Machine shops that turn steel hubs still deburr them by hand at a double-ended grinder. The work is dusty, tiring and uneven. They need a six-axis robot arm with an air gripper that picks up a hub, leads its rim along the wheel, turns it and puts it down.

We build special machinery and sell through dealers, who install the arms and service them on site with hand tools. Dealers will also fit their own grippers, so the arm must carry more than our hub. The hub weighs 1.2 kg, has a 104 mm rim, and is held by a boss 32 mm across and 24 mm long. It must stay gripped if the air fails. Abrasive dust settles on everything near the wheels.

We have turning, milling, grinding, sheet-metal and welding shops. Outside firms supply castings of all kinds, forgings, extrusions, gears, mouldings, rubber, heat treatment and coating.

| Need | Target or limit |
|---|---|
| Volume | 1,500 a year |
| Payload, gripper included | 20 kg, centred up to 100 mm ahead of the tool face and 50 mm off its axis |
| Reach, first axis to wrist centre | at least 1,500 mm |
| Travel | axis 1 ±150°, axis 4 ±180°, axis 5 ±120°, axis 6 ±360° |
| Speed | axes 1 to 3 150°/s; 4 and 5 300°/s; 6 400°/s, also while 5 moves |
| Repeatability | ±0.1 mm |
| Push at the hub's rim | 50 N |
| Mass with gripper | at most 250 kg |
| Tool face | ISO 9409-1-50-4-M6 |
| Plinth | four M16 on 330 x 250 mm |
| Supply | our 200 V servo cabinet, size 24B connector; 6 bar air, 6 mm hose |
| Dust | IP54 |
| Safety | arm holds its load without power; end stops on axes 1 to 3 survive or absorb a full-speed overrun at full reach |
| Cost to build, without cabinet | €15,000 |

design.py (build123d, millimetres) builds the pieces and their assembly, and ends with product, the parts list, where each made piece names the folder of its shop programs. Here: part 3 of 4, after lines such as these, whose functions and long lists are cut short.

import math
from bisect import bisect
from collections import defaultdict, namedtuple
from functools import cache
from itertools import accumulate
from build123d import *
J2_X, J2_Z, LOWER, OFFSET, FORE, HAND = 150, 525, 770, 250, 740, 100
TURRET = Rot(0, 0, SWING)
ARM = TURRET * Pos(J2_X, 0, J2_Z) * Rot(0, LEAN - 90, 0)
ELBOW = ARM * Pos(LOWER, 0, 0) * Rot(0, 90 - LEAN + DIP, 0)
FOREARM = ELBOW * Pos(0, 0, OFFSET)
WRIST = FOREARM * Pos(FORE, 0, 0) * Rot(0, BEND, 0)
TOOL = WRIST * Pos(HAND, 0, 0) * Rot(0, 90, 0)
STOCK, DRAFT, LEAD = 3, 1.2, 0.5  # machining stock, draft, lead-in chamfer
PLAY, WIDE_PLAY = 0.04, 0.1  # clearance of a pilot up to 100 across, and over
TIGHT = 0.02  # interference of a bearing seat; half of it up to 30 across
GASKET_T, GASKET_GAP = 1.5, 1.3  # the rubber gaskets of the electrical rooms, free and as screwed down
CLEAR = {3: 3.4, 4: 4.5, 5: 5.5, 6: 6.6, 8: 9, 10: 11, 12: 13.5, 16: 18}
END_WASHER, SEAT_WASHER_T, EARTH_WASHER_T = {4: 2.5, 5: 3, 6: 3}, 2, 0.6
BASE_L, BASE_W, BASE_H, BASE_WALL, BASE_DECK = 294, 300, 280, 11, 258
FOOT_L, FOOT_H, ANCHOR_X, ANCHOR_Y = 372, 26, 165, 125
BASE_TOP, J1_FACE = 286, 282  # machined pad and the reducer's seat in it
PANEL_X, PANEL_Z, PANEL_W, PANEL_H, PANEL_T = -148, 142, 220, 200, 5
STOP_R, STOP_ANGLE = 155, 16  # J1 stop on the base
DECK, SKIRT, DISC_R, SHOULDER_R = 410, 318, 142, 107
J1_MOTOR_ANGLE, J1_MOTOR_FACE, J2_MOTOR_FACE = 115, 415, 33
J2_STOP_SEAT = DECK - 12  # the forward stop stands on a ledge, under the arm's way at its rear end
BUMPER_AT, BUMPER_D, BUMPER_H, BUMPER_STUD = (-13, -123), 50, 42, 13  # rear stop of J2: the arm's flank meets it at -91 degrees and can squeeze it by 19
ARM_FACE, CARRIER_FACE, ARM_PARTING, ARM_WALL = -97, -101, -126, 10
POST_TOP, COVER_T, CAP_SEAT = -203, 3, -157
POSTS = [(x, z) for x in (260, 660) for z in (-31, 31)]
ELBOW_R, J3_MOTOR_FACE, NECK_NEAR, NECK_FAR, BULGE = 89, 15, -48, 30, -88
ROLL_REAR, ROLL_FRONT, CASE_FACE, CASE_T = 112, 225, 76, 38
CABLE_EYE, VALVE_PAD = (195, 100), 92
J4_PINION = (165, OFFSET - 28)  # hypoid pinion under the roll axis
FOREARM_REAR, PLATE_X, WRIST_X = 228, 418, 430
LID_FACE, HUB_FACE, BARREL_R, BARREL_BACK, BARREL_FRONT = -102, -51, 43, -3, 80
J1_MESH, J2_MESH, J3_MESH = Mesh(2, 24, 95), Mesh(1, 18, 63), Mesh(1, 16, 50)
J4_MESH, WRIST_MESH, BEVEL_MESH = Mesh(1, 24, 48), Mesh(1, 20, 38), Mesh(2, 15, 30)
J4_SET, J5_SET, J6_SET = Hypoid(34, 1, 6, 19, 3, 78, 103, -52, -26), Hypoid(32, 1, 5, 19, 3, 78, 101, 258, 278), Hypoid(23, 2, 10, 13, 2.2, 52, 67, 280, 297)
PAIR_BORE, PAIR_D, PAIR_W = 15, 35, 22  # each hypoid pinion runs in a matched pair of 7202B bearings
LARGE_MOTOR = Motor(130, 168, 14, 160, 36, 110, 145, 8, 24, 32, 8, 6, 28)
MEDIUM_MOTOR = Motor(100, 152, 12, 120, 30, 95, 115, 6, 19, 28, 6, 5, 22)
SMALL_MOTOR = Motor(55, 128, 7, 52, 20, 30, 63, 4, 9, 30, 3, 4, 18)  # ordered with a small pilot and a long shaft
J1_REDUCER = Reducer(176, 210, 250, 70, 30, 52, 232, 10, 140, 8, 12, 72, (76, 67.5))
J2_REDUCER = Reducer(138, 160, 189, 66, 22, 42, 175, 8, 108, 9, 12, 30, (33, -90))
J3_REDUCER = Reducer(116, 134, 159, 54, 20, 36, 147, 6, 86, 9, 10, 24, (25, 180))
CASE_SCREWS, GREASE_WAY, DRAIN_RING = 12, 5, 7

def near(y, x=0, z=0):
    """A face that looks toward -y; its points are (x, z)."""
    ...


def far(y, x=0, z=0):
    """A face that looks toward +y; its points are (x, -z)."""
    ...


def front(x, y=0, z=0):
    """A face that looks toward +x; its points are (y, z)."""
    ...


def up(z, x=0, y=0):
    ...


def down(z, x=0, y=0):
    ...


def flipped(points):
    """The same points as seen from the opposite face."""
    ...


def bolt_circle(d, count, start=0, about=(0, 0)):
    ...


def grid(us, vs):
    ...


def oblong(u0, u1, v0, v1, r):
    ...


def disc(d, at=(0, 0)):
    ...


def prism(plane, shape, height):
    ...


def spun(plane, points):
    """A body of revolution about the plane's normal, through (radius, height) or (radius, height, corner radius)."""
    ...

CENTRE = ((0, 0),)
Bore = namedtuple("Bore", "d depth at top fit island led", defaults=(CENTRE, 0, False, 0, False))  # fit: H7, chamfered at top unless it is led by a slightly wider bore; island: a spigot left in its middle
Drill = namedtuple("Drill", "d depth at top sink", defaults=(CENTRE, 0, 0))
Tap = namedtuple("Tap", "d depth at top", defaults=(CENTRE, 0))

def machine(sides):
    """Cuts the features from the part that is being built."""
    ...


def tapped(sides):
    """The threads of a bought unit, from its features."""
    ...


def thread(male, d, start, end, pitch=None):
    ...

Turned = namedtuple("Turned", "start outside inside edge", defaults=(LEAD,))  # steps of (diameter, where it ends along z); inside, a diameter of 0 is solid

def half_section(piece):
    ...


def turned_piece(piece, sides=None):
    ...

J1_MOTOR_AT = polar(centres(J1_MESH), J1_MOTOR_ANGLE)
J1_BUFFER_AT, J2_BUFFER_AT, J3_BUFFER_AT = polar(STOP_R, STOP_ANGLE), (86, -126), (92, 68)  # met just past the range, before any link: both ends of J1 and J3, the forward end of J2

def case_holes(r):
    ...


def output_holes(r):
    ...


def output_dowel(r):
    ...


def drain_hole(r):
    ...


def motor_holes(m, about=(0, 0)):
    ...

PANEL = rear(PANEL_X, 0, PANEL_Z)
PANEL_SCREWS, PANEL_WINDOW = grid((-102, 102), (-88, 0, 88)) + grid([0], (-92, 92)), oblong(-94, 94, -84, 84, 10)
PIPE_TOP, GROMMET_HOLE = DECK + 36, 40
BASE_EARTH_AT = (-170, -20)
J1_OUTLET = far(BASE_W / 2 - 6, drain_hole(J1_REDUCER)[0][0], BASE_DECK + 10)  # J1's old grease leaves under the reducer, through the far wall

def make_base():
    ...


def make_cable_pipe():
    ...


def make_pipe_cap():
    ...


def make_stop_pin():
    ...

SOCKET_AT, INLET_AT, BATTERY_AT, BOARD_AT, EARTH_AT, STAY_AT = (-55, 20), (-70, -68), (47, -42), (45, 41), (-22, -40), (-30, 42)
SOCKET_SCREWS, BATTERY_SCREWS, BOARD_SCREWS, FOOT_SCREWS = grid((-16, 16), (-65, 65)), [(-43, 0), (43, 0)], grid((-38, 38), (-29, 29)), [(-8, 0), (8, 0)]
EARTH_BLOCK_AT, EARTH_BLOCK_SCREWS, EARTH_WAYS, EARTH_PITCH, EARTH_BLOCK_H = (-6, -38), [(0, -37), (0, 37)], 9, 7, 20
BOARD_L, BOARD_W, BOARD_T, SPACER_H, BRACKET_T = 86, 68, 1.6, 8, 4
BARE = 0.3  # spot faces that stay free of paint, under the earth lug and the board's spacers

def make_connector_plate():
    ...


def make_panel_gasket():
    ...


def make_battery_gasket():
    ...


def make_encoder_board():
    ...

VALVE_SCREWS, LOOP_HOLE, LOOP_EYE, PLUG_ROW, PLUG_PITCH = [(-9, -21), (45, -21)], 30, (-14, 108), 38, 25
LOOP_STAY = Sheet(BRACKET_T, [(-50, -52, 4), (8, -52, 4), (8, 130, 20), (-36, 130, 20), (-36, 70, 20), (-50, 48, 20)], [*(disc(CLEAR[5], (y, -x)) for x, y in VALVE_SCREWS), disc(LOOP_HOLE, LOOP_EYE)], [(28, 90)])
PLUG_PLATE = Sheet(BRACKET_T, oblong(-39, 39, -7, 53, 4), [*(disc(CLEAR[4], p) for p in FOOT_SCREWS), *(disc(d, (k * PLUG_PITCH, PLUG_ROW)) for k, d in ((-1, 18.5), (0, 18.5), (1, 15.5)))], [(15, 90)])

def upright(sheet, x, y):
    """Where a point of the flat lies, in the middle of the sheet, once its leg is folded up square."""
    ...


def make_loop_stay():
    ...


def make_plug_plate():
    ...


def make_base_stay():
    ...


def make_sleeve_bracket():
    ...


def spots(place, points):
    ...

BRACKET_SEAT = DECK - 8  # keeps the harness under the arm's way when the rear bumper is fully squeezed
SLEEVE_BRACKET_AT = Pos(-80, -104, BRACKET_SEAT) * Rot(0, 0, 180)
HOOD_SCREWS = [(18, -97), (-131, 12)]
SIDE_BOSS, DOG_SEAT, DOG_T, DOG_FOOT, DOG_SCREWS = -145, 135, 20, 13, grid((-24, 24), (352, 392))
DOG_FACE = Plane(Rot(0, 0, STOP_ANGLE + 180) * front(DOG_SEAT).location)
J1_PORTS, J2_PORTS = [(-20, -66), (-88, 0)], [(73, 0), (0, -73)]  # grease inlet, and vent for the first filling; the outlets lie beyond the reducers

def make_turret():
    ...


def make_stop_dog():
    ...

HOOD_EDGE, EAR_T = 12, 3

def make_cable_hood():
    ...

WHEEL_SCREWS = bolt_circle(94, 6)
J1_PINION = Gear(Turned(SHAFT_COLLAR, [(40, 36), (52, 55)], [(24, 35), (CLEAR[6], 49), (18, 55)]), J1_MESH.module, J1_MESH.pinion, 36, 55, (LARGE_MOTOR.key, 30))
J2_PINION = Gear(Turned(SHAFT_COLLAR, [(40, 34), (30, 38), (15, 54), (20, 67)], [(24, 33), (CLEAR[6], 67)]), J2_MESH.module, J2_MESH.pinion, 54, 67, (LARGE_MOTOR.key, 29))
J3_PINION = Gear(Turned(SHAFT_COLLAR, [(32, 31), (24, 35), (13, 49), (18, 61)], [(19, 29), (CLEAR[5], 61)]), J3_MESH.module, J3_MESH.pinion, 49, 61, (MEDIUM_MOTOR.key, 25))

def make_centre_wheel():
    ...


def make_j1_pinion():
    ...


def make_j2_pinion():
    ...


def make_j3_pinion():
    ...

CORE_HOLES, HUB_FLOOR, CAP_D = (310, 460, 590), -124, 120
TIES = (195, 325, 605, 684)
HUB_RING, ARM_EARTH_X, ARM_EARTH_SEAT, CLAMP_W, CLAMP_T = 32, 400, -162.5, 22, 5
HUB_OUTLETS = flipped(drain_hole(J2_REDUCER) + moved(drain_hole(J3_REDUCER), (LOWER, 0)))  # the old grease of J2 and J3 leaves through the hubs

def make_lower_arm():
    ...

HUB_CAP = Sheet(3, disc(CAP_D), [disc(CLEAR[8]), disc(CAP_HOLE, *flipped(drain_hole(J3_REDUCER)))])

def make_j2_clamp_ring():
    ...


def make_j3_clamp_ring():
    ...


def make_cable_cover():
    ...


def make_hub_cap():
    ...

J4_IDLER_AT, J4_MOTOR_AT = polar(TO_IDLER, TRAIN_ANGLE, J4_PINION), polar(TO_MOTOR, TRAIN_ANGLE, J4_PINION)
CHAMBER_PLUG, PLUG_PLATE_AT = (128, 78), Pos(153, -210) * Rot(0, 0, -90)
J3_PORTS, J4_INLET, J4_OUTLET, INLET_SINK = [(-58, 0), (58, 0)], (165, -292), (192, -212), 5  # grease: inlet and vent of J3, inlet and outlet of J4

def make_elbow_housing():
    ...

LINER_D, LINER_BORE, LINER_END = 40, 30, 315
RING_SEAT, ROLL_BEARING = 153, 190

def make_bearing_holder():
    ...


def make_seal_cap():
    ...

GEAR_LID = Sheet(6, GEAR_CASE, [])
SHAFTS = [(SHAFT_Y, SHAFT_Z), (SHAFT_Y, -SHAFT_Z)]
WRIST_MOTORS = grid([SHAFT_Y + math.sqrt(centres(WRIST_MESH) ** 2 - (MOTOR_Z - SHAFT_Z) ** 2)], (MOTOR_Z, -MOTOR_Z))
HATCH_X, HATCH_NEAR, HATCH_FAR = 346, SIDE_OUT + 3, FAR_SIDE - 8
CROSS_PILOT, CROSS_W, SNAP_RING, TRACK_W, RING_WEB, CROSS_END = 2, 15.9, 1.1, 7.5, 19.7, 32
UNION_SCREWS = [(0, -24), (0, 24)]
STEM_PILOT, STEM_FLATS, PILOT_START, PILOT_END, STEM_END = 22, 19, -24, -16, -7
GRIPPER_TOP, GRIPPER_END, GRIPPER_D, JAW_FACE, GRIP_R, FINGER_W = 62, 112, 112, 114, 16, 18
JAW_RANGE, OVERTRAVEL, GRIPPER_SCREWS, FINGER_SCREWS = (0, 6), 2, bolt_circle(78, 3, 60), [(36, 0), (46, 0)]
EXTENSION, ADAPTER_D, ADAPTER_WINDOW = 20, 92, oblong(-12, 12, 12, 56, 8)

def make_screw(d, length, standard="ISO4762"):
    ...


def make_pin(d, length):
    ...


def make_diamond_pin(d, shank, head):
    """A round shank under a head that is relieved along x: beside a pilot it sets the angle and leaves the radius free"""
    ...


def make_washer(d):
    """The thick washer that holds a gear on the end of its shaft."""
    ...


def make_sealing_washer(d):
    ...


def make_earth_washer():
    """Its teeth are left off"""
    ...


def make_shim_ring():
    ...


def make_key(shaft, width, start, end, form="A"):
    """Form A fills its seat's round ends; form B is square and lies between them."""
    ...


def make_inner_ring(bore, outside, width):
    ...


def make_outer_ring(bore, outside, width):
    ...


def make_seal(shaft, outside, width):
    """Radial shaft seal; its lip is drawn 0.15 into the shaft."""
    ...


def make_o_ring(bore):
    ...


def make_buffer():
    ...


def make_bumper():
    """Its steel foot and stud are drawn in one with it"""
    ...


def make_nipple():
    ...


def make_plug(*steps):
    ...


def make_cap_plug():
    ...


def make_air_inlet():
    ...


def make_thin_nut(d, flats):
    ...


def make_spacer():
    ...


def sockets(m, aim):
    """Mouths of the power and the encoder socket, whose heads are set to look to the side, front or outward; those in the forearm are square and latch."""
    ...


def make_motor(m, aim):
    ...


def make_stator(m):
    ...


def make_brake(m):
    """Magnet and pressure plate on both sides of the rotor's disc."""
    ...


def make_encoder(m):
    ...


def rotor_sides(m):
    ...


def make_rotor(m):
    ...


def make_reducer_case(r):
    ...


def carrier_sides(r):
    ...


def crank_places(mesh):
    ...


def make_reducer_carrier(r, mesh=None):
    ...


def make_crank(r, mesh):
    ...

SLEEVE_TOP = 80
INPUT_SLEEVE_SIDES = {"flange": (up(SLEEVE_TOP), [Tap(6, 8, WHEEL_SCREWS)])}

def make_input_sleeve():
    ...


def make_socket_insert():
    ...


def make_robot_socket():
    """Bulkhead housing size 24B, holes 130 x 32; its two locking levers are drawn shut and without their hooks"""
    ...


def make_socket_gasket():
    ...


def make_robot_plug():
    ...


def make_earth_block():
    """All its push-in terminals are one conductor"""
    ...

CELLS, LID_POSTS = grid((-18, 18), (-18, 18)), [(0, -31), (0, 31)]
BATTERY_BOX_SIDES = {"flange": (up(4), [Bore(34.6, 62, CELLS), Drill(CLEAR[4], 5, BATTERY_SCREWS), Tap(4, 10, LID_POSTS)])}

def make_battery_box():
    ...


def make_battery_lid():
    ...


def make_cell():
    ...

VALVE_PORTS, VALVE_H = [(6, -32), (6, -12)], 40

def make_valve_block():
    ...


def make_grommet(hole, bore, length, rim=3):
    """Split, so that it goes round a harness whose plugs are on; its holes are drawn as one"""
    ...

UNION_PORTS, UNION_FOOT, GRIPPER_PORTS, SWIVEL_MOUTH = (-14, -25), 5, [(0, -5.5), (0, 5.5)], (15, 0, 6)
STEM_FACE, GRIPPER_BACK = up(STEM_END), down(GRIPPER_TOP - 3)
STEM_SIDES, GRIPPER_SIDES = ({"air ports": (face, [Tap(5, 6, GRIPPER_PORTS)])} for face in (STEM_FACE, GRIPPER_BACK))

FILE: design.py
def make_rotary_union():
    """Its body stays with the wrist, so J6 does not twist the hoses; z as on the tool flange"""
    with BuildPart() as part:
        add([prism(down(BARREL_BACK), oblong(-13, 13, -30, 30, 6), UNION_FOOT), prism(down(BARREL_BACK), disc(25), 29), *(prism(front(0, 0, z), disc(9), 26) for z in UNION_PORTS)])
        machine({"stem": (up(BARREL_BACK), [Bore(16.06, 25), Drill(CLEAR[4], UNION_FOOT + 1, UNION_SCREWS)])})
    return part.part


def make_union_stem():
    """It ends inside the hollow flange, in a pilot, two driving flats and two ports; z as on the gripper"""
    with BuildPart() as part:
        revolve(half_section(Turned(BARREL_BACK - 24.5 - HAND, [(16, PILOT_START - 2), (STEM_PILOT + TIGHT / 2, STEM_END)], [(0, STEM_END)], 1)))
        flat = [(STEM_FLATS / 2, PILOT_END), (STEM_PILOT, PILOT_END), (STEM_PILOT, STEM_END), (STEM_FLATS / 2 - 1, STEM_END), (STEM_FLATS / 2, STEM_END - 1)]
        add([Rot(0, 0, a) * prism(near(STEM_PILOT / 2), flat, STEM_PILOT) for a in (0, 180)], mode=Mode.SUBTRACT)
        machine(STEM_SIDES)
    return part.part


def jaw_shape(inner, outer, play):
    """The T-slot guide of one jaw."""
    half = [(13 + play, 96 - play), (13 + play, 104 + play), (9 + play, 104 + play), (9 + play, JAW_FACE)]
    return prism(front(inner), half + [(-y, z) for y, z in half[::-1]], outer - inner)


def make_gripper():
    with BuildPart() as part:
        add(spun(up(0), [(0, GRIPPER_TOP - 3), (32 - PLAY, GRIPPER_TOP - 3), (32 - PLAY, GRIPPER_TOP), (GRIPPER_D / 2 - 6, GRIPPER_TOP), (GRIPPER_D / 2, GRIPPER_TOP + 8), (GRIPPER_D / 2, GRIPPER_END, 2), (0, GRIPPER_END)]))
        add([Rot(0, 0, a) * jaw_shape(20 - OVERTRAVEL, 70, 0.03) for a in (0, 120, 240)], mode=Mode.SUBTRACT)
        machine(GRIPPER_SIDES)
        machine({"face": (up(GRIPPER_END), [Bore(11, 30, GRIPPER_SCREWS), Drill(CLEAR[6], 51, GRIPPER_SCREWS), Bore(22, 30, bolt_circle(GRIPPER_D + 8, 3, 60))])})
    return part.part


JAW_SIDES = {"face": (up(JAW_FACE), [Tap(5, 11, FINGER_SCREWS)])}


def make_jaw():
    with BuildPart() as part:
        add(jaw_shape(20, 53, 0))
        machine(JAW_SIDES)
    return part.part


def make_workpiece():
    return turned_piece(Turned(172, [(2 * GRIP_R, 196), (104, 210), (44, 228)], [(18, 228)]))


# ================================================================ wiring
# Supply, all from the cabinet through the heavy-duty socket; its stop circuit cuts the drives and drops the brakes:
#   200 V three-phase, one servo amplifier an axis: J1 11 A, J2 16 A, J3 6 A, J4 to J6 2.8 A; U, V, W and PE to each motor's power plug
#   earth: from the socket's leading PE contact to the earth block, and from there a wire each to the connector plate, the lower arm and the six motors,
#     whose flanges carry it to their castings; the base has a lead of its own; lugs lie on a bare face with a serrated washer
#   24 V 4 A, fused in the cabinet: six brake outputs, two wires in each power plug; one output for the gripper valve, which grips when it is off
#   5 V 0.6 A: six encoders, by the encoder board and one screened cable each; 6 V from four D cells keeps their counts
#   data: six screened twisted pairs from board to socket, laid apart from the motor wires; the board's spacers bond all screens to the plate
#   air, 6 bar: inlet, valve block on the elbow, two hoses through the forearm to the rotary union, its stem, two extensions, and two short hoses to the gripper
BOARD_SOCKETS = {**{f"J{n}": p for n, p in enumerate(grid((-22, 0, 22), (22, 8)), 1)}, "J7": (-12, -22), "J8": (21, -22)}
ENCODER_PINS, ENCODER_COLOURS = ["+5V", "GND", "BACKUP", "GND", "SD{}+", "SD{}-", "SCREEN"], ["red", "black", "orange", "grey", "white", "blue", "green"]
TRUNK_PINS = ["+5V", "+5V", "GND", "GND", "BAT_SENSE", "GND", *(net.format(n) for n in range(1, 7) for net in ENCODER_PINS[4:])]
FEEDS = {1: ("M23 6", "M12 8", 2.5, 11, 0.9), 2: ("M23 6", "M12 8", 4, 16, 0.9), 3: ("M17 6", "M12 8", 0.75, 6, 0.6), 4: ("M12 power 6", "M8 8", 0.5, 2.8, 0.3),
         **dict.fromkeys((5, 6), ("Mini-Fit 2x3", "Micro-Fit 2x4", 0.5, 2.8, 0.3))}  # plugs, mm2, amps, brake amps
# Contacts for U, V, W, earth, brake plus and brake minus. The round plugs are 5 + PE, rated 630 V; their PE contact leads and is bonded to the shell, and in the M23 it has the third place.
POWER_PINS = {"M23 6": (1, 2, 6, "PE", 4, 5), "M17 6": (1, 2, 3, "PE", 4, 5), "M12 power 6": (1, 2, 3, "PE", 4, 5), "Mini-Fit 2x3": (1, 2, 3, 4, 5, 6)}
# The wrist's harness parts at the plug plate, so that it can be renewed alone
WRIST_POWER, WRIST_BUNDLE = "M12 power 6", 14
WRIST_PLUGS = {"wrist power 5": WRIST_POWER, "wrist power 6": WRIST_POWER, "wrist encoders": "M12 17"}


def at(place, x=0, y=0, z=0):
    return list((place * Pos(x, y, z)).position)


def way(place, x, y, z):
    return list((place * Pos(x, y, z)).position - place.position)


def end(copy, by, place, point=(0, 0, 0), out=(0, 0, 1), **more):
    return {"on": copy, "by": by, "at": at(place, *point), "out": way(place, *out), **more}


def hold(place, point, along, **by):
    return {"at": at(place, *point), "along": way(place, *along), **by}


def led(place, *points):
    return [at(place, *p) for p in points]


def run(cover, *via):
    return {"via": list(via), "cover": cover}


def motor_ends(n):
    m, aim, place, _, _ = MOTORS[n]
    angled = {"exit": way(place, 0, 0, -1)} if aim == "latch" else {}
    return {f"{name} {n}": end(f"J{n} motor-1", plug, on(place, mouth), keyed="numbered sleeves", **angled) for name, plug, mouth in zip(("power", "encoder"), FEEDS[n], sockets(m, aim))}


def pins_of(plug, start=1):
    return (f"{plug}.{k}" for k in range(start, 65))


def motor_cores(n):
    """Net, mm2, colour and amps of a motor's six conductors, in the order of POWER_PINS."""
    mm2, amps, brake = FEEDS[n][2:]
    return [*((f"J{n}{phase}", mm2, colour, amps) for phase, colour in zip("UVW", ("red", "white", "black"))), ("PE", mm2, "green-yellow", 0), (f"J{n}BK+", 0.5, "yellow", brake), (f"J{n}BK-", 0.5, "blue", brake)]


def motor_wires(n, pins, earths):
    plug, kind = (f"power {n}", FEEDS[n][0]) if n < 5 else (f"wrist power {n}", WRIST_POWER)
    return [[net, next(earths if net == "PE" else pins), f"{plug}.{pin}", f"{size} mm2 PTFE flex 600 V {colour}", load] for (net, size, colour, load), pin in zip(motor_cores(n), POWER_PINS[kind])]


def motor_cable(n):
    return {"kind": "4x0.5+2x0.34 screened robot cable, 600 V, PUR jacket, for torsion", "d": 6.2, "from": f"wrist power {n}", "to": "jackets",
            "cores": [[net, str(pin), f"{n}{k}", colour + " 0.34 mm2" * ("BK" in net), load] for k, ((net, _, colour, load), pin) in enumerate(zip(motor_cores(n), POWER_PINS[WRIST_POWER]), 1)]}


def motor_tails(n):
    """The jackets end in the shut forearm, behind the liner's grommet, and the cores go on to the motor's plug."""
    return [[net, f"jackets.{n}{k}", f"power {n}.{pin}", f"{0.34 if 'BK' in net else size} mm2 PTFE flex 600 V {colour}", load]
            for k, ((net, size, colour, load), pin) in enumerate(zip(motor_cores(n), POWER_PINS[FEEDS[n][0]]), 1)]


def encoder_cable(n, source, sink):
    first_pin = {plug: 1 + len(ENCODER_PINS) * (n - 5) * (plug in WRIST_PLUGS) for plug in (source, sink)}
    return {"kind": "3x2x0.14 screened twisted-pair robot cable with drain wire", "d": 3.8, "from": source, "to": sink,
            "cores": [[net.format(n), str(first_pin[source] + k), str(first_pin[sink] + k), colour, 0.1] for k, (net, colour) in enumerate(zip(ENCODER_PINS, ENCODER_COLOURS))]}


def wrist_plugs(mate, side):
    return {name: end("Plug plate-1", plug, on(LID_TOP * PLUG_PLATE_AT, upright(PLUG_PLATE, k * PLUG_PITCH, PLUG_ROW)), out=(0, 0, side), mates=f"{mate}.{name}", keyed="numbered sleeves")
            for k, (name, plug) in enumerate(WRIST_PLUGS.items(), -1)}


def earth_lug(screw, place, out):
    return end(screw, "ring M5", place, (0, 0, EARTH_WASHER_T), out, row=way(place, 0, 0, 1))

def arm_harness():
    world, pins, earths = Location(), pins_of("socket"), pins_of("earth block")
    ends = {"socket": end("Robot socket-1", "heavy-duty 64", SOCKET, (0, 0, -12), (0, 0, -1), drawn="Socket insert-1", amps=16),
            "earth": earth_lug("Earth screw-1", PLATE_EARTH, (0, -1, 0)), "arm earth": earth_lug("Arm earth screw-1", ARM_EARTH, (-1, 0, 0)),
            "earth block": end("Earth block-1", "ferrule", EARTH_BLOCK, (0, 0, EARTH_BLOCK_H), row=way(EARTH_BLOCK, 0, 1, 0), pitch=EARTH_PITCH),
            "cells": end("Battery box-1", "lead", BATTERY, (0, 28, -62), (0, 0, -1)),
            "inlet": end("Air inlet-1", "fitting", OUTSIDE, (*INLET_AT, -16), (0, 0, -1)),
            "valve air": end("Valve block-1", "fitting", VALVE, (8, 16, 24), (0, 1, 0)), "valve coil": end("Valve block-1", "M8 3", VALVE, (28, 16, 24), (0, 1, 0)),
            **{f"board {ref}": {"board": "Encoder board-1", "ref": ref, "keyed": "numbered sleeves and stepped lengths"} for ref in BOARD_SOCKETS},
            **{name: plug for n in (1, 2, 3, 4) for name, plug in motor_ends(n).items()}, **wrist_plugs("Wrist", 1)}
    wires = [["PE", "socket.PE", next(earths), "4 mm2 flex green-yellow"], ["PE", next(earths), "earth.1", "4 mm2 flex green-yellow"], ["PE", next(earths), "arm earth.1", "1.5 mm2 PTFE flex green-yellow"],
             *(wire for n in MOTORS for wire in motor_wires(n, pins, earths)),
             *([f"VALVE{pole}", next(pins), f"valve coil.{k}", f"0.25 mm2 PTFE flex {colour}", 0.05] for k, pole, colour in ((1, "+", "brown"), (3, "-", "blue"))),
             ["BAT", "cells.1", "board J8.1", "AWG24 red"], ["GND", "cells.2", "board J8.2", "AWG24 black"],
             *([net, next(pins), f"board J7.{k}", "AWG24 " + {"+5V": "red", "GND": "black"}.get(net, "white"), 0.3 * (net == "+5V")] for k, net in enumerate(TRUNK_PINS[:6], 1))]
    cables = [{"kind": "black PU hose 6x4", "d": 6, "from": "inlet", "to": "valve air"},
              *(encoder_cable(n, f"board J{n}", f"encoder {n}" if n < 5 else "wrist encoders") for n in MOTORS),
              *({"kind": "2x0.14 screened twisted pair with drain wire", "d": 2.4, "from": "socket", "to": "board J7",
                 "cores": [[ENCODER_PINS[k].format(n), next(pins).split(".")[1], str(3 * n + k), ENCODER_COLOURS[k], 0.02] for k in (4, 5, 6)]} for n in MOTORS)]
    holds = {"fan": hold(world, (-45, -8, 52), (1, 0.3, -0.1)), "signals": hold(world, (-84, 30, 70), (1, -0.7, -0.6)), "base": hold(world, (-2 - GASKET_GAP, 1, PANEL_Z - STAY_AT[1]), (0, 0, 1), tie="Base stay-1"),
             "pipe": hold(TURRET, (0, 0, PIPE_TOP - 8), (0, 0, 1), by="Pipe grommet-1", after="Pipe grommet-1"), "arch": hold(TURRET, (-80, -128.5, BRACKET_SEAT + BRACKET_T + 8), (0, -1, 0), tie="Sleeve bracket-1"),
             "deck": hold(TURRET, (-78, -180.5, BRACKET_SEAT - 19), (0.35, -0.35, -1), tie="Sleeve bracket-1"),
             **{f"arm {k}": hold(ARM, (x, POST_TOP + gap, 0), (1, 0, fall), tie="Cable cover-1") for k, x, gap, fall in zip((1, 2, 3, 4), TIES, (19.5, 9, 9, 15), (0, 0, 0, -0.4))},
             "eye": hold(ELBOW, (CABLE_EYE[0], NECK_NEAR + 11, CABLE_EYE[1]), (0, 1, 0), by="Grommet-1"), "neck": hold(ELBOW, (200, 67, 100), (-0.3, 1, 0), tie="Tie post-1"),
             "fork": hold(ELBOW, (191, 87, 100), (-0.4, 1, 0)), "lid": hold(ELBOW, (37.5, 96.5, 152), (-0.5, -0.87, 0), tie="Sleeve bracket-2")}
    # Inside the base, where J1 twists them, the wires lie loose; outside, all are sleeved or jacketed
    runs = [["socket", 140, "fan"], ["earth block", 190, [-85, -20, 170], [-78, -30, 100], "fan"], ["earth", 175, [-125, -26, 140], [-95, -30, 90], "fan"], ["inlet", 215, "fan"], ["socket", 175, "board J7"], ["cells", 105, "signals"], ["signals", 60, "fan"],
            *([f"board {ref}", length, "signals"] for ref, length in {"J1": 80, "J2": 68, "J3": 82, "J4": 70, "J5": 90, "J6": 80, "J8": 65}.items()),
            run("sleeve", "fan", 70, "base"), ["base", 450, [52, 30, 185], [0, 0, 290], "pipe"],
            run("sleeve", "pipe", 100, "power 1"), ["pipe", 150, *led(TURRET, (16, 34, 512)), "encoder 1"],
            run("sleeve", "pipe", 195, *led(TURRET, (24, 30, 505), (56, 62, 530)), "power 2"), ["pipe", 210, *led(TURRET, (24, 30, 496), (58, 62, 505)), "encoder 2"],
            run("sleeve", "pipe", 246, *led(TURRET, (-6, -2, 476), (-32, -24, 505), (-60, -56, 480), (-76, -88, 430)), "arch"), run("grey sleeve", "arch", 68, *led(TURRET, (-80, -158, 407)), "deck"),
            run("grey conduit 29", "deck", 610, *led(TURRET, (-20, -192, 330), (60, -195, 345), (140, -195, 425), (213, -188, 562)), "arm 1"),
            run("sleeve", "arm 1", 133, "arm 2"), run("sleeve", "arm 2", 282, "arm 3"), run("sleeve", "arm 3", 82, "arm 4"), ["arm 2", 72, "arm earth"],
            run("grey conduit 21", "arm 4", 450, *led(ARM, (745, -200, -70)), *led(ELBOW, (155, -165, 35), (190, -115, 92)), "eye"), run("sleeve", "eye", 108, "neck"), run("sleeve", "neck", 22, "fork"),
            run("sleeve", "fork", 270, *led(ELBOW, (170, 105, 30), (110, 88, -55)), "power 3"), ["fork", 280, *led(ELBOW, (172, 112, 30), (100, 110, -55)), "encoder 3"],
            run("sleeve", "fork", 233, *led(ELBOW, (170, 134, 118), (90, 142, 150)), "lid"),
            run("sleeve", "fork", 135, *led(ELBOW, (232, 128, 140)), "wrist power 5"), run("sleeve", "fork", 172, *led(ELBOW, (242, 130, 150)), "wrist power 6"), ["fork", 200, *led(ELBOW, (250, 132, 160)), "wrist encoders"],
            run("sleeve", "lid", 118, *led(ELBOW, (12, 55, 152)), "power 4"), ["lid", 190, *led(ELBOW, (-4, 40, 165), (12, -8, 160)), "encoder 4"],
            ["lid", 110, *led(ELBOW, (12, 60, 128)), "valve air"], run("sleeve", "lid", 75, "valve coil")]
    return {"name": "Arm", "after": "Finger screw-6", "ends": ends, "holds": holds, "runs": runs, "wires": wires, "cables": cables}


def wrist_harness():
    hoses = dict(zip(("grip", "release"), zip(VALVE_PORTS, UNION_PORTS)))
    ends = {**wrist_plugs("Arm", -1), **motor_ends(5), **motor_ends(6), "jackets": hold(FOREARM, (LINER_END + 10, 0, 0), (1, 0, 0), by="strip", body="forearm"),
            **{f"valve {name}": end("Valve block-1", "fitting", VALVE, (*port, VALVE_H + 12)) for name, (port, _) in hoses.items()},
            **{f"union {name}": end("Rotary union-1", "fitting", FLANGE, (26, 0, z), (1, 0, 0)) for name, (_, z) in hoses.items()}}
    holds = {"lid": hold(ELBOW, (65.5, 96.5, 215), (-0.5, -0.87, 0), tie="Sleeve bracket-3"), "loop": hold(LOOP_CLAMP, (0, 0, 5), (0, 0, 1), by="Loop grommet-1", after="Loop grommet-1"),
             "liner": hold(FOREARM, (LINER_END - 5, 0, 0), (1, 0, 0), by="Liner grommet-1", after="Liner grommet-1"), "plate": hold(FOREARM, (PLATE_X + 4, 0, 0), (1, 0, 0), by="Hose grommet-1")}
    runs = [*([name, length, "lid"] for name, length in zip(WRIST_PLUGS, (90, 83, 95))), ["lid", 170, "loop"], ["valve grip", 60, "loop"], ["valve release", 55, "loop"],
            ["loop", 525, *led(ELBOW, (-92, -8, 220), (-46, 0, 270), (60, 0, OFFSET)), "liner"],
            ["liner", 15, "jackets"], *(via for n in (5, 6) for via in (["jackets", 42, f"power {n}"], ["liner", 85, f"encoder {n}"])), ["liner", 120, "plate"],
            *(["plate", length, *led(FOREARM, (490, 0, 0), (640, 66, 0), (705, 66, 10)), f"union {name}"] for name, length in zip(hoses, (380, 375)))]
    return {"name": "Wrist", "after": "Finger screw-6", "ends": ends, "holds": holds, "runs": runs, "wires": motor_tails(5) + motor_tails(6),
            "cables": [*map(motor_cable, (5, 6)), *(encoder_cable(n, "wrist encoders", f"encoder {n}") for n in (5, 6)), *({"kind": "black PU hose 4x2.5", "d": 4, "from": f"valve {name}", "to": f"union {name}"} for name in hoses)]}


def gripper_hose(name, k):
    ends = {side: end(f"Swivel fitting-{n}", "fitting", SWIVELS[n - 1], SWIVEL_MOUTH, (1, 0, 0)) for side, n in (("stem", k), ("gripper", k + 2))}
    return {"name": name, "after": "Gripper screw-3", "ends": ends, "runs": [["stem", 60, "gripper"]], "cables": [{"kind": "black PU hose 4x2.5", "d": 4, "from": "stem", "to": "gripper"}]}


def earth_lead():
    return {"name": "Earth lead", "ends": {"base": earth_lug("Base earth screw-1", BASE_EARTH, (-1, 0, 0)), "cabinet": {"by": "open", "at": [-222, -292, 4], "out": [-0.6, 0.8, 0]}},
            "runs": [["base", 350, [-275, -110, 20], "cabinet"]], "wires": [["PE", "base.1", "cabinet.1", "6 mm2 flex green-yellow"]]}


def cabinet_cable(name, kind, gland, length, floor):
    return {"name": name, "ends": {"plug": end("Robot plug-1", "mould", SOCKET, (0, gland, 142)), "cabinet": {"by": "open", "at": floor, "out": [-0.6, 0.8, 0]}},
            "runs": [["plug", length, [-385, -120, 85 - gland], "cabinet"]], "cables": [{"kind": kind, "d": 15, "from": "plug", "to": "cabinet"}]}


def harnesses():
    return [arm_harness(), wrist_harness(), gripper_hose("Grip hose", 1), gripper_hose("Release hose", 2), earth_lead(),
            cabinet_cable("Power cable", "robot power cable", -17, 420, [-262, -320, 9]), cabinet_cable("Signal cable", "robot signal cable", 17, 390, [-240, -305, 9])]


# ================================================================ assembly
PIECES, BODIES, COPIES = {}, defaultdict(list), defaultdict(list)
YELLOW, DARK, BLACK_STEEL, BLACK_ALLOY = "#e6c91e paint", "#35363a paint", "blackened steel", "#1c1c1e anodised"
GEAR_STEEL, SHAFT_STEEL, SHEET_STEEL, PLATE_STEEL = "case-hardening steel 16MnCr5", "alloy steel 42CrMo4", "steel DC01", "mild steel S235"
CAST_ALLOY, BAR_ALLOY, SHEET_ALLOY, SHIM_BRASS = "aluminium A356", "aluminium 6061-T6", "aluminium 5052-H32", "brass C260"
SHIM_STEEL, RUBBER = "spring steel", "rubber NBR"


def copies(body, name, entry, shape, places):
    """Places a piece, and books its copies on their body."""
    PIECES[name] = entry
    for place in places if isinstance(places, list) else [places]:
        COPIES[name].append(f"{name}-{len(COPIES[name]) + 1}")
        BODIES[body].append(COPIES[name][-1])
        yield place * shape


def made(body, name, shape, places, material, finish):
    return copies(body, name, {"folder": name.lower().replace(" ", "_"), "material": material, "finish": finish}, shape, places)


def bought(body, name, shape, places, sold_as, grams, finish="steel", material="steel", **more):
    return copies(body, name, {"bought": sold_as, "grams": grams, "finish": finish, "material": material, **more}, shape, places)


def spread(place, points):
    return [place * Pos(*p) for p in points]


def screws(body, name, d, length, place, points=CENTRE, standard="ISO4762", finish=BLACK_STEEL):
    return copies(body, name, {"bought": f"{standard} M{d}x{length}", "finish": finish}, make_screw(d, length, standard), spread(place, points))


def washers(body, d, places):
    return bought(body, f"Washer M{d}", make_washer(d), places, f"hardened washer {d + 0.3}x{3 * d}x{END_WASHER[d]}", d - 2)


def shim_rings(body, places):
    return bought(body, "Shim ring", make_shim_ring(), places, "shim washer DIN 988 15x21x0.5", 0.7)


def keys(body, name, size, place, form="A"):
    key = make_key(*size, form)
    return bought(body, name, key, place, f"parallel key DIN 6885 {form} {size[1]}x{size[1]}x{key.bounding_box().size.Z:.0f}", round(0.00785 * key.volume, 1))


def dowels(body, name, d, length, places):
    return copies(body, name, {"bought": f"ISO2338 {d}x{length}"}, make_pin(d, length), places)


def earth_washers(body, places):
    return bought(body, "Earth washer", make_earth_washer(), places, "serrated lock washer DIN 6798 A 5.3", 0.3, "zinc steel")


def grommets(body, name, size, place):
    return bought(body, name, make_grommet(*size), place, f"split cable grommet for a {size[0]} hole", round(0.0012 * make_grommet(*size).volume), "black rubber", RUBBER)


def seals(body, name, size, place):
    return bought(body, name, make_seal(*size), place, "oil seal with dust lip {}x{}x{} NBR".format(*size), round(size[1] / 4), "black rubber", RUBBER)


def o_rings(body, name, bore, places):
    return copies(body, name, {"bought": f"ORING {bore}x2"}, make_o_ring(bore), places)


def case_rings(body, name, r, place):
    return o_rings(body, name, r.case_d - 3, lifted(place, r.flange_to + 5.4))


def drain_rings(body, r, place):
    return o_rings(body, "Drain O-ring", DRAIN_RING, spread(lifted(place, -0.5), drain_hole(r)))


def nipples(body, place):
    return bought(body, "Grease nipple", make_nipple(), place, "grease nipple DIN 71412 A M6", 3, BLACK_STEEL, threads=thread(True, 6, 0, -5))


def buffers(body, place):
    return bought(body, "Stop buffer", make_buffer(), place, "urethane sleeve 21.5x30x33, 95 Shore A", 13, "#4a1d14 plastic", "polyurethane rubber")


BEARINGS = {"Roll front bearing": ("angular contact bearing 7012", (60, 95, 18), 410), "Roll rear bearing": ("angular contact bearing 7911", (55, 80, 13), 180),
            "Pinion bearing": ("double-row angular contact bearing 3202 NR, with snap ring", (15, 35, CROSS_W), 68), "Shaft bearing": ("deep groove ball bearing 6900", (10, 22, 6), 10),
            "Hypoid bearing": ("pair of angular contact bearings 7202B DB, matched for preload", (PAIR_BORE, PAIR_D, PAIR_W), 90),  # the pair is drawn as one
            "Flange bearing": ("crossed roller bearing RB4510", (45, 70, 10), 170), "Flange rear bearing": ("deep groove ball bearing 16007", (35, 62, 9), 110)}


def rings(body, name, place, shape=None):
    kind, _, ring = name.rpartition(" ")
    sold_as, size, grams = BEARINGS[kind]
    return bought(body, name, shape or (make_inner_ring if ring == "inner" else make_outer_ring)(*size), place, sold_as, grams * (0.3 if ring == "inner" else 0.7))


def on(frame, plane):
    return frame * plane.location


def lifted(place, z):
    return place * Pos(0, 0, z)


def squeezed(place):
    """Where a gasket lies under the piece at this place; it is drawn free, so it reaches into both faces."""
    return lifted(place, -(GASKET_T + GASKET_GAP) / 2)


def facing(place, other, teeth=0):
    """The place turned about its z to show the other a tooth; with teeth, a gap."""
    seen = (place.inverse() * other).position
    return place * Rot(0, 0, math.degrees(math.atan2(seen.Y, seen.X)) + (180 / teeth if teeth else 0))


def cranks(place, mesh):
    """Three crank gears in mesh with a pinion that has a tooth on +x."""
    return [place * Pos(*p) * Rot(0, 0, a + 180 + (180 + a * mesh.pinion) / mesh.wheel) for p, a in zip(crank_places(mesh), (60, 180, 300))]


# reducers, motors and shafts: z along each one's axis
J1_UNIT, J2_UNIT, J3_UNIT = lifted(TURRET, J1_FACE), on(TURRET, far(CARRIER_FACE, J2_X, J2_Z)), on(ELBOW, far(CARRIER_FACE))
J2_OUTPUT, J3_OUTPUT = on(ARM, far(CARRIER_FACE)), on(ARM, far(CARRIER_FACE, LOWER))
ROLL, BEND_AXIS, HUB, FLANGE = on(FOREARM, front(0)), on(FOREARM, near(0, FORE)), on(WRIST, near(HUB_FACE)), on(WRIST, front(0))
MOTORS = {  # size, way of the sockets, place, name, grams
    1: (LARGE_MOTOR, "side", on(TURRET, down(J1_MOTOR_FACE, *J1_MOTOR_AT)), "AC servo motor 200 V 2.5 kW 6 Nm, 4000 rpm at most, with 8 Nm brake and absolute encoder, shaft seal", 10000),
    2: (LARGE_MOTOR, "front", on(TURRET, near(J2_MOTOR_FACE, J2_X, J2_Z)) * Rot(0, 0, 180), "AC servo motor 200 V 3.7 kW 9 Nm, 4000 rpm at most, with 20 Nm brake and absolute encoder", 11000),
    3: (MEDIUM_MOTOR, "side", on(ELBOW, near(J3_MOTOR_FACE)) * Rot(0, 0, -90), "AC servo motor 200 V 1.4 kW 4 Nm, 4000 rpm at most, with 8 Nm brake and absolute encoder", 5500),
    4: (SMALL_MOTOR, "out", on(ELBOW, far(CASE_FACE, *J4_MOTOR_AT)) * Rot(0, 0, 180), "AC servo motor 200 V 0.55 kW 1.3 Nm, 4100 rpm at most, with 0.8 Nm brake and absolute encoder, shaft seal, straight sockets", 1900),
    **{n: (SMALL_MOTOR, "latch", on(FOREARM, front(PLATE_X, *p)), "AC servo motor 200 V 0.55 kW 1.3 Nm, 4100 rpm at most, with 0.8 Nm brake and absolute encoder, shaft seal, latching sockets", 1900) for n, p in zip((5, 6), WRIST_MOTORS)},
}
J1_WHEEL = facing(J1_UNIT, MOTORS[1][2], J1_MESH.wheel)
IDLER = facing(on(ELBOW, far(CASE_FACE, *J4_IDLER_AT)), on(ELBOW, far(CASE_FACE, *J4_PINION)))
J4_SHAFT = facing(on(ELBOW, far(CASE_FACE, *J4_PINION)), IDLER, J4_MESH.wheel)
J5_SHAFT, J6_SHAFT = (facing(on(FOREARM, front(WRIST_X, *p)), MOTORS[n][2], WRIST_MESH.wheel) for n, p in zip((5, 6), SHAFTS))
WRIST_SHAFTS = [("J5 shaft", J5_SHAFT), ("J6 shaft", J6_SHAFT)]
J6_CROSS = HUB * Rot(0, 0, 180 / BEVEL_MESH.pinion)
ROTORS = {n: facing(MOTORS[n][2], mate) for n, mate in zip(MOTORS, (J1_UNIT, J2_OUTPUT * Pos(1, 0), J3_OUTPUT * Pos(1, 0), J4_SHAFT, J5_SHAFT, J6_SHAFT))}
PLATE = lifted(PANEL.location, GASKET_GAP)
OUTSIDE, INSIDE = lifted(PLATE, PANEL_T), PLATE * Rot(180, 0, 0)
BOARD, STAY, EARTH_BLOCK = INSIDE * Pos(*flipped([BOARD_AT])[0], -BARE), INSIDE * Pos(*flipped([STAY_AT])[0]) * Rot(0, 0, -90), INSIDE * Pos(*flipped([EARTH_BLOCK_AT])[0])
BATTERY, SOCKET = OUTSIDE * Pos(*BATTERY_AT, GASKET_GAP), OUTSIDE * Pos(*SOCKET_AT, GASKET_GAP)
WRIST_LID, HATCHES = lifted(BEND_AXIS, -LID_FACE), [on(FOREARM, seat.offset(GASKET_GAP)) for seat in (near(HATCH_NEAR, HATCH_X), far(HATCH_FAR, HATCH_X))]
VALVE, NECK_BACK, LID_TOP = lifted(ELBOW, VALVE_PAD + BRACKET_T), on(ELBOW, far(NECK_FAR)), on(ELBOW, far(CASE_FACE + CASE_T + GEAR_LID.thickness))
LOOP_FOOT = lifted(ELBOW, VALVE_PAD) * Rot(0, 0, 90)
LOOP_CLAMP = on(LOOP_FOOT, upright(LOOP_STAY, *LOOP_EYE).offset(-BRACKET_T / 2))
GREASE_PORTS = [spread(lifted(TURRET, DECK), J1_PORTS), spread(on(TURRET, far(J2_MOTOR_FACE, J2_X, J2_Z)), J2_PORTS), spread(on(ELBOW, far(J3_MOTOR_FACE)), J3_PORTS),
                [on(ELBOW, far(CASE_FACE - INLET_SINK)) * Pos(*J4_INLET), LID_TOP * Pos(*J4_OUTLET)]]
BASE_EARTH, PLATE_EARTH, ARM_EARTH = Pos(*BASE_EARTH_AT, FOOT_H), INSIDE * Pos(*flipped([EARTH_AT])[0], -BARE), on(ARM, near(ARM_EARTH_SEAT, ARM_EARTH_X))
STOPS = {"base": Pos(*J1_BUFFER_AT, BASE_TOP - STOCK), "turret": TURRET * Pos(*J2_BUFFER_AT, J2_STOP_SEAT), "elbow": on(ELBOW, near(BULGE, *J3_BUFFER_AT))}
JAWS = [TOOL * Rot(0, 0, 90 + a) for a in (0, 120, 240)]
SWIVELS = [on(JAWS[0], face) * Pos(*p) * Rot(0, 0, math.copysign(90, p[1])) for face, ports in ((STEM_FACE.offset(EXTENSION), GRIPPER_PORTS), (GRIPPER_BACK, flipped(GRIPPER_PORTS))) for p in ports]
REDUCER_NAMES = {1: "hollow cycloidal reducer, 980 Nm, ratio 36.75, with angular main bearings", 2: "cycloidal reducer, 1000 Nm, 40 pins, with angular main bearings",
                 3: "cycloidal reducer, 412 Nm, 40 pins, with angular main bearings", **{n: f"lapped hypoid gear set {h.teeth}:{h.starts}" for n, h in ((4, J4_SET), (5, J5_SET), (6, J6_SET))}}
BEND_BEARING = "crossed roller bearing 35x95x15, mounting holes to order"
UNION = "two-passage rotary air union with swivel fittings, stem to order"
GRIPPER, CONNECTOR, BATTERY_BOX = "three-jaw gripper 112, a pneumatic cylinder with wedge hooks and a grip-keeping spring, 6 bar, stroke 8", "heavy-duty modular connector size 24B", "panel battery box for four D cells"


def motor_part(body, n, part):
    m, aim, place, sold_as, grams = MOTORS[n]
    if part == "rotor":
        return bought(body, f"J{n} rotor", make_rotor(m), ROTORS[n], sold_as, 0.22 * grams, threads=tapped(rotor_sides(m)))
    shape, share, finish, material = {"motor": (lambda m: make_motor(m, aim), 0.22, "black paint", "aluminium"), "stator": (make_stator, 0.4, "copper", "steel"), "brake": (make_brake, 0.13, "steel", "steel"),
                                      "encoder": (make_encoder, 0.03, "#d81f35 plastic" if n < 4 else "black plastic", "PBT-GF30")}[part]
    return bought(body, f"J{n} {part}", shape(m), place, sold_as, share * grams, finish, material)


def named(*names):
    """Copies by their own name, or all copies of a piece."""
    return [copy for name in names for copy in COPIES.get(name, [name])]


def put(place, travel, *names):
    """A step of the order: the copies come along the place's z, from behind if travel is negative."""
    return {"put": named(*names), "from": way(place, 0, 0, math.copysign(1, travel)), "travel": abs(travel)}


def wound_in(place, travel, h, name):
    """A hypoid pinion is turned into mesh as it goes home."""
    return {**put(place, travel, name), "lead": -h.lead, "at": at(place)}


def first(*names):
    return {"put": named(*names)}


def group(name, *steps):
    return {"group": name, "steps": list(steps)}


def motor_group(n, *parts):
    return group(f"J{n} drive", first(*(f"J{n} {p}" for p in ("motor", "stator", "brake", "encoder", "rotor"))), *(put(ROTORS[n], 70, p) for p in parts))


def hinge(name, carrier, moves, place, limits=None, now=0):
    return {"name": name, "type": "hinge", "on": carrier, "moves": moves, "at": at(place), "axis": way(place, 0, 0, 1), **({"range": [v - now for v in limits]} if limits else {})}


def couple(follows, drive, ratio, follower, driver, **more):
    return {"follows": follows, "drive": drive, "ratio": ratio, "between": [follower, driver], **more}


def step_up(mesh):
    return mesh.wheel / mesh.pinion


if __name__ == "__main__":
    assembly = Compound(children=[
        *made("base", "Base", make_base(), Location(), "cast iron", DARK),  # Base
        *made("base", "Cable pipe", make_cable_pipe(), Location(), "steel C45", BLACK_STEEL),  # Cable pipe
        *o_rings("base", "Pipe O-ring", 69, Pos(0, 0, J1_FACE + 5.4)),  # Pipe O-ring
        *[c for body, place in STOPS.items() for c in made(body, "Stop pin", make_stop_pin(), place, SHAFT_STEEL, BLACK_STEEL)],  # Stop pin
        *[c for body, place in STOPS.items() for c in buffers(body, place)],  # Stop buffer
        *made("base", "Connector plate", make_connector_plate(), PLATE, PLATE_STEEL, DARK),  # Connector plate
        *made("base", "Panel gasket", make_panel_gasket(), squeezed(PLATE), RUBBER, "black rubber"),  # Panel gasket
        *made("base", "Battery gasket", make_battery_gasket(), squeezed(BATTERY), RUBBER, "black rubber"),  # Battery gasket
        *bought("base", "Socket gasket", make_socket_gasket(), squeezed(SOCKET), "flange gasket NBR for a size 24B bulkhead housing", 4, "black rubber", RUBBER),  # Socket gasket
        *screws("base", "Panel screw", 5, 14, OUTSIDE, PANEL_SCREWS),  # Panel screw
        *bought("base", "Robot socket", make_robot_socket(), SOCKET, CONNECTOR, 110, "#8d949c paint", "aluminium"),  # Robot socket
        *bought("base", "Socket insert", make_socket_insert(), SOCKET, CONNECTOR, 120, "grey plastic", "PC"),  # Socket insert
        *bought("base", "Robot plug", make_robot_plug(), SOCKET, CONNECTOR, 520, "#8d949c paint", "aluminium"),  # Robot plug
        *screws("base", "Socket screw", 4, 10, lifted(SOCKET, 4), SOCKET_SCREWS),  # Socket screw
        *bought("base", "Battery box", make_battery_box(), BATTERY, BATTERY_BOX, 130, "black plastic", "ABS", threads=tapped(BATTERY_BOX_SIDES)),  # Battery box
        *bought("base", "Cell", make_cell(), spread(lifted(BATTERY, -58), CELLS), "alkaline D cell LR20 1.5 V", 140),  # Cell
        *bought("base", "Battery lid", make_battery_lid(), lifted(BATTERY, 4), "lid of the battery box", 25, "black plastic", "ABS"),  # Battery lid
        *screws("base", "Battery box screw", 4, 10, lifted(BATTERY, 4), BATTERY_SCREWS),  # Battery box screw
        *screws("base", "Battery lid screw", 4, 12, lifted(BATTERY, 8), LID_POSTS),  # Battery lid screw
        *bought("base", "Air inlet", make_air_inlet(), OUTSIDE * Pos(*INLET_AT), "push-in bulkhead fitting for 6 mm hose, M10", 18, "nickel", "brass", threads=thread(True, 10, 0, -11)),  # Air inlet
        *copies("base", "Inlet nut", {"bought": "ISO4035 M10"}, make_thin_nut(10, 16), INSIDE * Pos(*flipped([INLET_AT])[0])),  # Inlet nut
        *earth_washers("base", [BASE_EARTH, PLATE_EARTH]),  # Earth washer
        *screws("base", "Base earth screw", 5, 10, lifted(BASE_EARTH, EARTH_WASHER_T), finish="zinc steel"),  # Base earth screw
        *screws("base", "Earth screw", 5, 6, lifted(PLATE_EARTH, EARTH_WASHER_T), finish="zinc steel"),  # Earth screw
        *bought("base", "Earth block", make_earth_block(), EARTH_BLOCK, "earth terminal block, nine push-in ways for 0.5 to 6 mm2", 35, "#5aa63c plastic", "PA6 V0"),  # Earth block
        *screws("base", "Earth block screw", 4, 8, lifted(EARTH_BLOCK, 4), EARTH_BLOCK_SCREWS),  # Earth block screw
        *made("base", "Base stay", make_base_stay(), STAY, PLATE_STEEL, "zinc steel"),  # Base stay
        *screws("base", "Stay screw", 4, 8, lifted(STAY, BRACKET_T), FOOT_SCREWS),  # Stay screw
        *bought("base", "Board spacer", make_spacer(), spread(BOARD, BOARD_SCREWS), "hexagon spacer M3x8 male-female", 2, "brass", "brass", threads=thread(True, 3, 0, -4) + thread(False, 3, SPACER_H, 2)),  # Board spacer
        *made("base", "Encoder board", make_encoder_board(), lifted(BOARD, SPACER_H), "FR4", "green plastic"),  # Encoder board
        *screws("base", "Board screw", 3, 6, lifted(BOARD, SPACER_H + BOARD_T), BOARD_SCREWS),  # Board screw
        *bought("base", "J1 reducer carrier", make_reducer_carrier(J1_REDUCER), Pos(0, 0, J1_FACE), REDUCER_NAMES[1], 11000, threads=tapped(carrier_sides(J1_REDUCER))),  # J1 reducer carrier
        *screws("base", "J1 output screw", 12, 40, down(BASE_DECK + 2).location, output_holes(J1_REDUCER)),  # J1 output screw
        *drain_rings("base", J1_REDUCER, Pos(0, 0, J1_FACE)),  # Drain O-ring
        *bought("base", "Drain plug", make_plug((10, 3)), J1_OUTLET.offset(-4).location, "sealing screw plug M10x12", 5, BLACK_STEEL, threads=thread(True, 10, 3, -9)),  # Drain plug
        *made("turret", "Turret", make_turret(), TURRET, "ductile iron", YELLOW),  # Turret
        *bought("turret", "J1 reducer case", make_reducer_case(J1_REDUCER), J1_UNIT, REDUCER_NAMES[1], 7500, BLACK_STEEL),  # J1 reducer case
        *seals("turret", "J1 main seal", (176, 186, 7), lifted(J1_UNIT, 6)),  # J1 main seal
        *case_rings("turret", "J1 O-ring", J1_REDUCER, J1_UNIT),  # J1 O-ring
        *screws("turret", "J1 case screw", 10, 35, on(J1_UNIT, down(J1_REDUCER.flange_from)), case_holes(J1_REDUCER)),  # J1 case screw
        *seals("turret", "Pipe seal", (70, 85, 8), on(TURRET, down(SKIRT + 76))),  # Pipe seal
        *bought("centre wheel", "J1 reducer input", make_input_sleeve(), J1_WHEEL, REDUCER_NAMES[1], 600, threads=tapped(INPUT_SLEEVE_SIDES)),  # J1 reducer input
        *made("centre wheel", "Centre wheel", make_centre_wheel(), lifted(J1_WHEEL, SLEEVE_TOP), GEAR_STEEL, "steel"),  # Centre wheel
        *screws("centre wheel", "Centre wheel screw", 6, 16, lifted(J1_WHEEL, SLEEVE_TOP + 8), WHEEL_SCREWS),  # Centre wheel screw
        *motor_part("turret", 1, "motor"),  # J1 motor
        *motor_part("turret", 1, "stator"),  # J1 stator
        *motor_part("turret", 1, "brake"),  # J1 brake
        *motor_part("turret", 1, "encoder"),  # J1 encoder
        *motor_part("J1 rotor", 1, "rotor"),  # J1 rotor
        *screws("turret", "J1 motor screw", 8, 25, on(MOTORS[1][2], down(-LARGE_MOTOR.flange)), motor_holes(LARGE_MOTOR)),  # J1 motor screw
        *made("J1 rotor", "J1 pinion", make_j1_pinion(), ROTORS[1], GEAR_STEEL, "steel"),  # J1 pinion
        *screws("J1 rotor", "J1 pinion screw", 6, 30, lifted(ROTORS[1], J1_PINION.end - 6)),  # J1 pinion screw
        *made("turret", "Stop dog", make_stop_dog(), TURRET * Rot(0, 0, STOP_ANGLE + 180) * Pos(DOG_SEAT, 0), SHAFT_STEEL, YELLOW),  # Stop dog
        *screws("turret", "Stop dog screw", 12, 30, lifted(on(TURRET, DOG_FACE), DOG_FOOT), DOG_SCREWS),  # Stop dog screw
        *bought("turret", "Rear bumper", make_bumper(), TURRET * Pos(*BUMPER_AT, DECK), "urethane bumper 50x42, 95 Shore A, with M8 stud", 130, "#dcc022 plastic", "polyurethane rubber", threads=thread(True, 8, 0, -BUMPER_STUD)),  # Rear bumper
        *made("turret", "Cable hood", make_cable_hood(), lifted(TURRET, DECK), "ABS", "#e6c91e plastic"),  # Cable hood
        *screws("turret", "Hood screw", 5, 10, lifted(TURRET, DECK + EAR_T), HOOD_SCREWS),  # Hood screw
        *made("turret", "Pipe cap", make_pipe_cap(), TURRET, BAR_ALLOY, BLACK_ALLOY),  # Pipe cap
        *grommets("turret", "Pipe grommet", (GROMMET_HOLE, 22, 20), on(TURRET, down(PIPE_TOP))),  # Pipe grommet
        *made("turret", "Sleeve bracket", make_sleeve_bracket(), TURRET * SLEEVE_BRACKET_AT, PLATE_STEEL, YELLOW),  # Sleeve bracket
        *screws("turret", "Bracket screw", 4, 10, lifted(TURRET, BRACKET_SEAT + BRACKET_T), spots(SLEEVE_BRACKET_AT, FOOT_SCREWS)),  # Bracket screw
        *nipples("turret", [inlet for inlet, _ in GREASE_PORTS[:2]]),  # Grease nipple
        *[c for _, outlet in GREASE_PORTS[:2] for c in screws("turret", "Outlet screw", 6, 6, outlet)],  # Outlet screw
        *bought("turret", "J2 reducer case", make_reducer_case(J2_REDUCER), J2_UNIT, REDUCER_NAMES[2], 4000, BLACK_STEEL),  # J2 reducer case
        *seals("turret", "J2 main seal", (138, 148, 7), lifted(J2_UNIT, 6)),  # J2 main seal
        *case_rings("turret", "J2 O-ring", J2_REDUCER, J2_UNIT),  # J2 O-ring
        *screws("turret", "J2 case screw", 8, 30, on(J2_UNIT, down(J2_REDUCER.flange_from)), case_holes(J2_REDUCER)),  # J2 case screw
        *seals("turret", "J2 input seal", (40, 55, 8), lifted(MOTORS[2][2], 19)),  # J2 input seal
        *motor_part("turret", 2, "motor"),  # J2 motor
        *motor_part("turret", 2, "stator"),  # J2 stator
        *motor_part("turret", 2, "brake"),  # J2 brake
        *motor_part("turret", 2, "encoder"),  # J2 encoder
        *motor_part("J2 rotor", 2, "rotor"),  # J2 rotor
        *screws("turret", "J2 motor screw", 8, 25, on(MOTORS[2][2], down(-LARGE_MOTOR.flange)), motor_holes(LARGE_MOTOR)),  # J2 motor screw
        *made("J2 rotor", "J2 pinion", make_j2_pinion(), ROTORS[2], GEAR_STEEL, "steel"),  # J2 pinion

        *bought("J2 rotor", "J2 sealing washer", make_sealing_washer(6), lifted(ROTORS[2], J2_PINION.end), "copper washer DIN 7603 A 6x10x1", 0.4, "copper", "copper"),  # J2 sealing washer
        *screws("J2 rotor", "J2 pinion screw", 6, 50, lifted(ROTORS[2], J2_PINION.end + 1)),  # J2 pinion screw
        *made("lower arm", "Lower arm", make_lower_arm(), ARM, CAST_ALLOY, YELLOW),  # Lower arm
        *o_rings("lower arm", "Hub O-ring", HUB_RING, [lifted(J2_OUTPUT, -0.5), lifted(J3_OUTPUT, -0.5)]),  # Hub O-ring
        *[c for r, place in ((J2_REDUCER, J2_OUTPUT), (J3_REDUCER, J3_OUTPUT)) for c in drain_rings("lower arm", r, place)],  # Drain O-ring
        *earth_washers("lower arm", ARM_EARTH),  # Earth washer
        *screws("lower arm", "Arm earth screw", 5, 8, lifted(ARM_EARTH, EARTH_WASHER_T), finish="zinc steel"),  # Arm earth screw
        *bought("lower arm", "Hub dowel", make_diamond_pin(8, 13, 11), [place * Pos(*output_dowel(r)[0], -13) for place, r in ((J2_OUTPUT, J2_REDUCER), (J3_OUTPUT, J3_REDUCER))],
                "diamond locating pin 8 x 24, hardened and ground, shank p6", 8),  # Hub dowel
        *bought("lower arm", "J2 reducer carrier", make_reducer_carrier(J2_REDUCER, J2_MESH), J2_OUTPUT, REDUCER_NAMES[2], 7000, threads=tapped(carrier_sides(J2_REDUCER))),  # J2 reducer carrier
        *[c for k, place in enumerate(cranks(J2_OUTPUT, J2_MESH), 1) for c in bought(f"J2 crank {k}", "J2 crank", make_crank(J2_REDUCER, J2_MESH), place, REDUCER_NAMES[2], 320)],  # J2 crank
        *made("lower arm", "J2 clamp ring", make_j2_clamp_ring(), on(ARM, near(HUB_FLOOR)), "steel C45", YELLOW),  # J2 clamp ring
        *screws("lower arm", "J2 output screw", 12, 45, on(ARM, near(HUB_FLOOR - CLAMP_T)), output_holes(J2_REDUCER), finish=YELLOW),  # J2 output screw
        *bought("lower arm", "J3 reducer carrier", make_reducer_carrier(J3_REDUCER, J3_MESH), J3_OUTPUT, REDUCER_NAMES[3], 3800, threads=tapped(carrier_sides(J3_REDUCER))),  # J3 reducer carrier
        *[c for k, place in enumerate(cranks(J3_OUTPUT, J3_MESH), 1) for c in bought(f"J3 crank {k}", "J3 crank", make_crank(J3_REDUCER, J3_MESH), place, REDUCER_NAMES[3], 200)],  # J3 crank
        *made("lower arm", "J3 clamp ring", make_j3_clamp_ring(), on(ARM, near(HUB_FLOOR, LOWER)), "steel C45", BLACK_STEEL),  # J3 clamp ring
        *screws("lower arm", "J3 output screw", 10, 45, on(ARM, near(HUB_FLOOR - CLAMP_T, LOWER)), output_holes(J3_REDUCER)),  # J3 output screw
        *made("lower arm", "Hub cap", make_hub_cap(), on(ARM, near(CAP_SEAT, LOWER)), SHEET_ALLOY, YELLOW),  # Hub cap
        *screws("lower arm", "Hub cap screw", 8, 12, on(ARM, near(CAP_SEAT - 3, LOWER)), standard="ISO7380"),  # Hub cap screw
        *bought("lower arm", "Cap plug", make_cap_plug(), on(ARM, near(CAP_SEAT - HUB_CAP.thickness, *HUB_OUTLETS[1])), "ribbed blanking plug for a 14 hole", 1, "black rubber", RUBBER),  # Cap plug
        *made("lower arm", "Cable cover", make_cable_cover(), on(ARM, near(POST_TOP)), SHEET_STEEL, YELLOW),  # Cable cover
        *screws("lower arm", "Cable cover screw", 6, 12, on(ARM, near(POST_TOP - COVER_T)), POSTS),  # Cable cover screw
        *made("elbow", "Elbow housing", make_elbow_housing(), ELBOW, CAST_ALLOY, YELLOW),  # Elbow housing
        *bought("elbow", "J3 reducer case", make_reducer_case(J3_REDUCER), J3_UNIT, REDUCER_NAMES[3], 2000, BLACK_STEEL),  # J3 reducer case
        *seals("elbow", "J3 main seal", (116, 126, 7), lifted(J3_UNIT, 6)),  # J3 main seal
        *case_rings("elbow", "J3 O-ring", J3_REDUCER, J3_UNIT),  # J3 O-ring
        *screws("elbow", "J3 case screw", 6, 25, on(J3_UNIT, down(J3_REDUCER.flange_from)), case_holes(J3_REDUCER)),  # J3 case screw
        *seals("elbow", "J3 input seal", (32, 45, 7), lifted(MOTORS[3][2], 14)),  # J3 input seal
        *motor_part("elbow", 3, "motor"),  # J3 motor
        *motor_part("elbow", 3, "stator"),  # J3 stator
        *motor_part("elbow", 3, "brake"),  # J3 brake
        *motor_part("elbow", 3, "encoder"),  # J3 encoder
        *motor_part("J3 rotor", 3, "rotor"),  # J3 rotor
        *screws("elbow", "J3 motor screw", 6, 25, on(MOTORS[3][2], down(-MEDIUM_MOTOR.flange)), motor_holes(MEDIUM_MOTOR)),  # J3 motor screw
        *made("J3 rotor", "J3 pinion", make_j3_pinion(), ROTORS[3], GEAR_STEEL, "steel"),  # J3 pinion
        *bought("J3 rotor", "J3 sealing washer", make_sealing_washer(5), lifted(ROTORS[3], J3_PINION.end), "copper washer DIN 7603 A 5x9x1", 0.4, "copper", "copper"),  # J3 sealing washer
        *screws("J3 rotor", "J3 pinion screw", 5, 45, lifted(ROTORS[3], J3_PINION.end + 1)),  # J3 pinion screw
        *screws("elbow", "Chamber plug", 8, 12, on(ELBOW, near(BULGE, *CHAMBER_PLUG)), standard="ISO7380"),  # Chamber plug
        *nipples("elbow", [inlet for inlet, _ in GREASE_PORTS[2:]]),  # Grease nipple
        *[c for _, outlet in GREASE_PORTS[2:] for c in screws("elbow", "Outlet screw", 6, 6, outlet)],  # Outlet screw
        *grommets("elbow", "Grommet", (GROMMET_HOLE, 24, 26), on(ELBOW, far(NECK_NEAR, *CABLE_EYE))),  # Grommet
        *made("elbow", "Loop stay", make_loop_stay(), LOOP_FOOT, PLATE_STEEL, "zinc steel"),  # Loop stay
        *grommets("elbow", "Loop grommet", (LOOP_HOLE, WRIST_BUNDLE, 14), LOOP_CLAMP),  # Loop grommet
        *made("elbow", "Plug plate", make_plug_plate(), LID_TOP * PLUG_PLATE_AT, PLATE_STEEL, "zinc steel"),  # Plug plate
        *bought("elbow", "Valve block", make_valve_block(), VALVE, "5/2 solenoid valve block 24 V 1 W with push-in fittings", 350, "aluminium", "aluminium"),  # Valve block
        *screws("elbow", "Valve screw", 5, 30, lifted(VALVE, 16), VALVE_SCREWS),  # Valve screw
        *rings("elbow", "Roll front bearing outer", lifted(ROLL, ROLL_BEARING)),  # Roll front bearing outer
        *rings("elbow", "Roll rear bearing outer", lifted(ROLL, 126)),  # Roll rear bearing outer
        *seals("elbow", "J4 front seal", (80, 100, 10), on(ROLL, down(223))),  # J4 front seal
        *made("elbow", "Bearing holder", make_bearing_holder(), ROLL, BAR_ALLOY, BLACK_ALLOY),  # Bearing holder
        *made("elbow", "Seal cap", make_seal_cap(), ROLL, BAR_ALLOY, BLACK_ALLOY),  # Seal cap
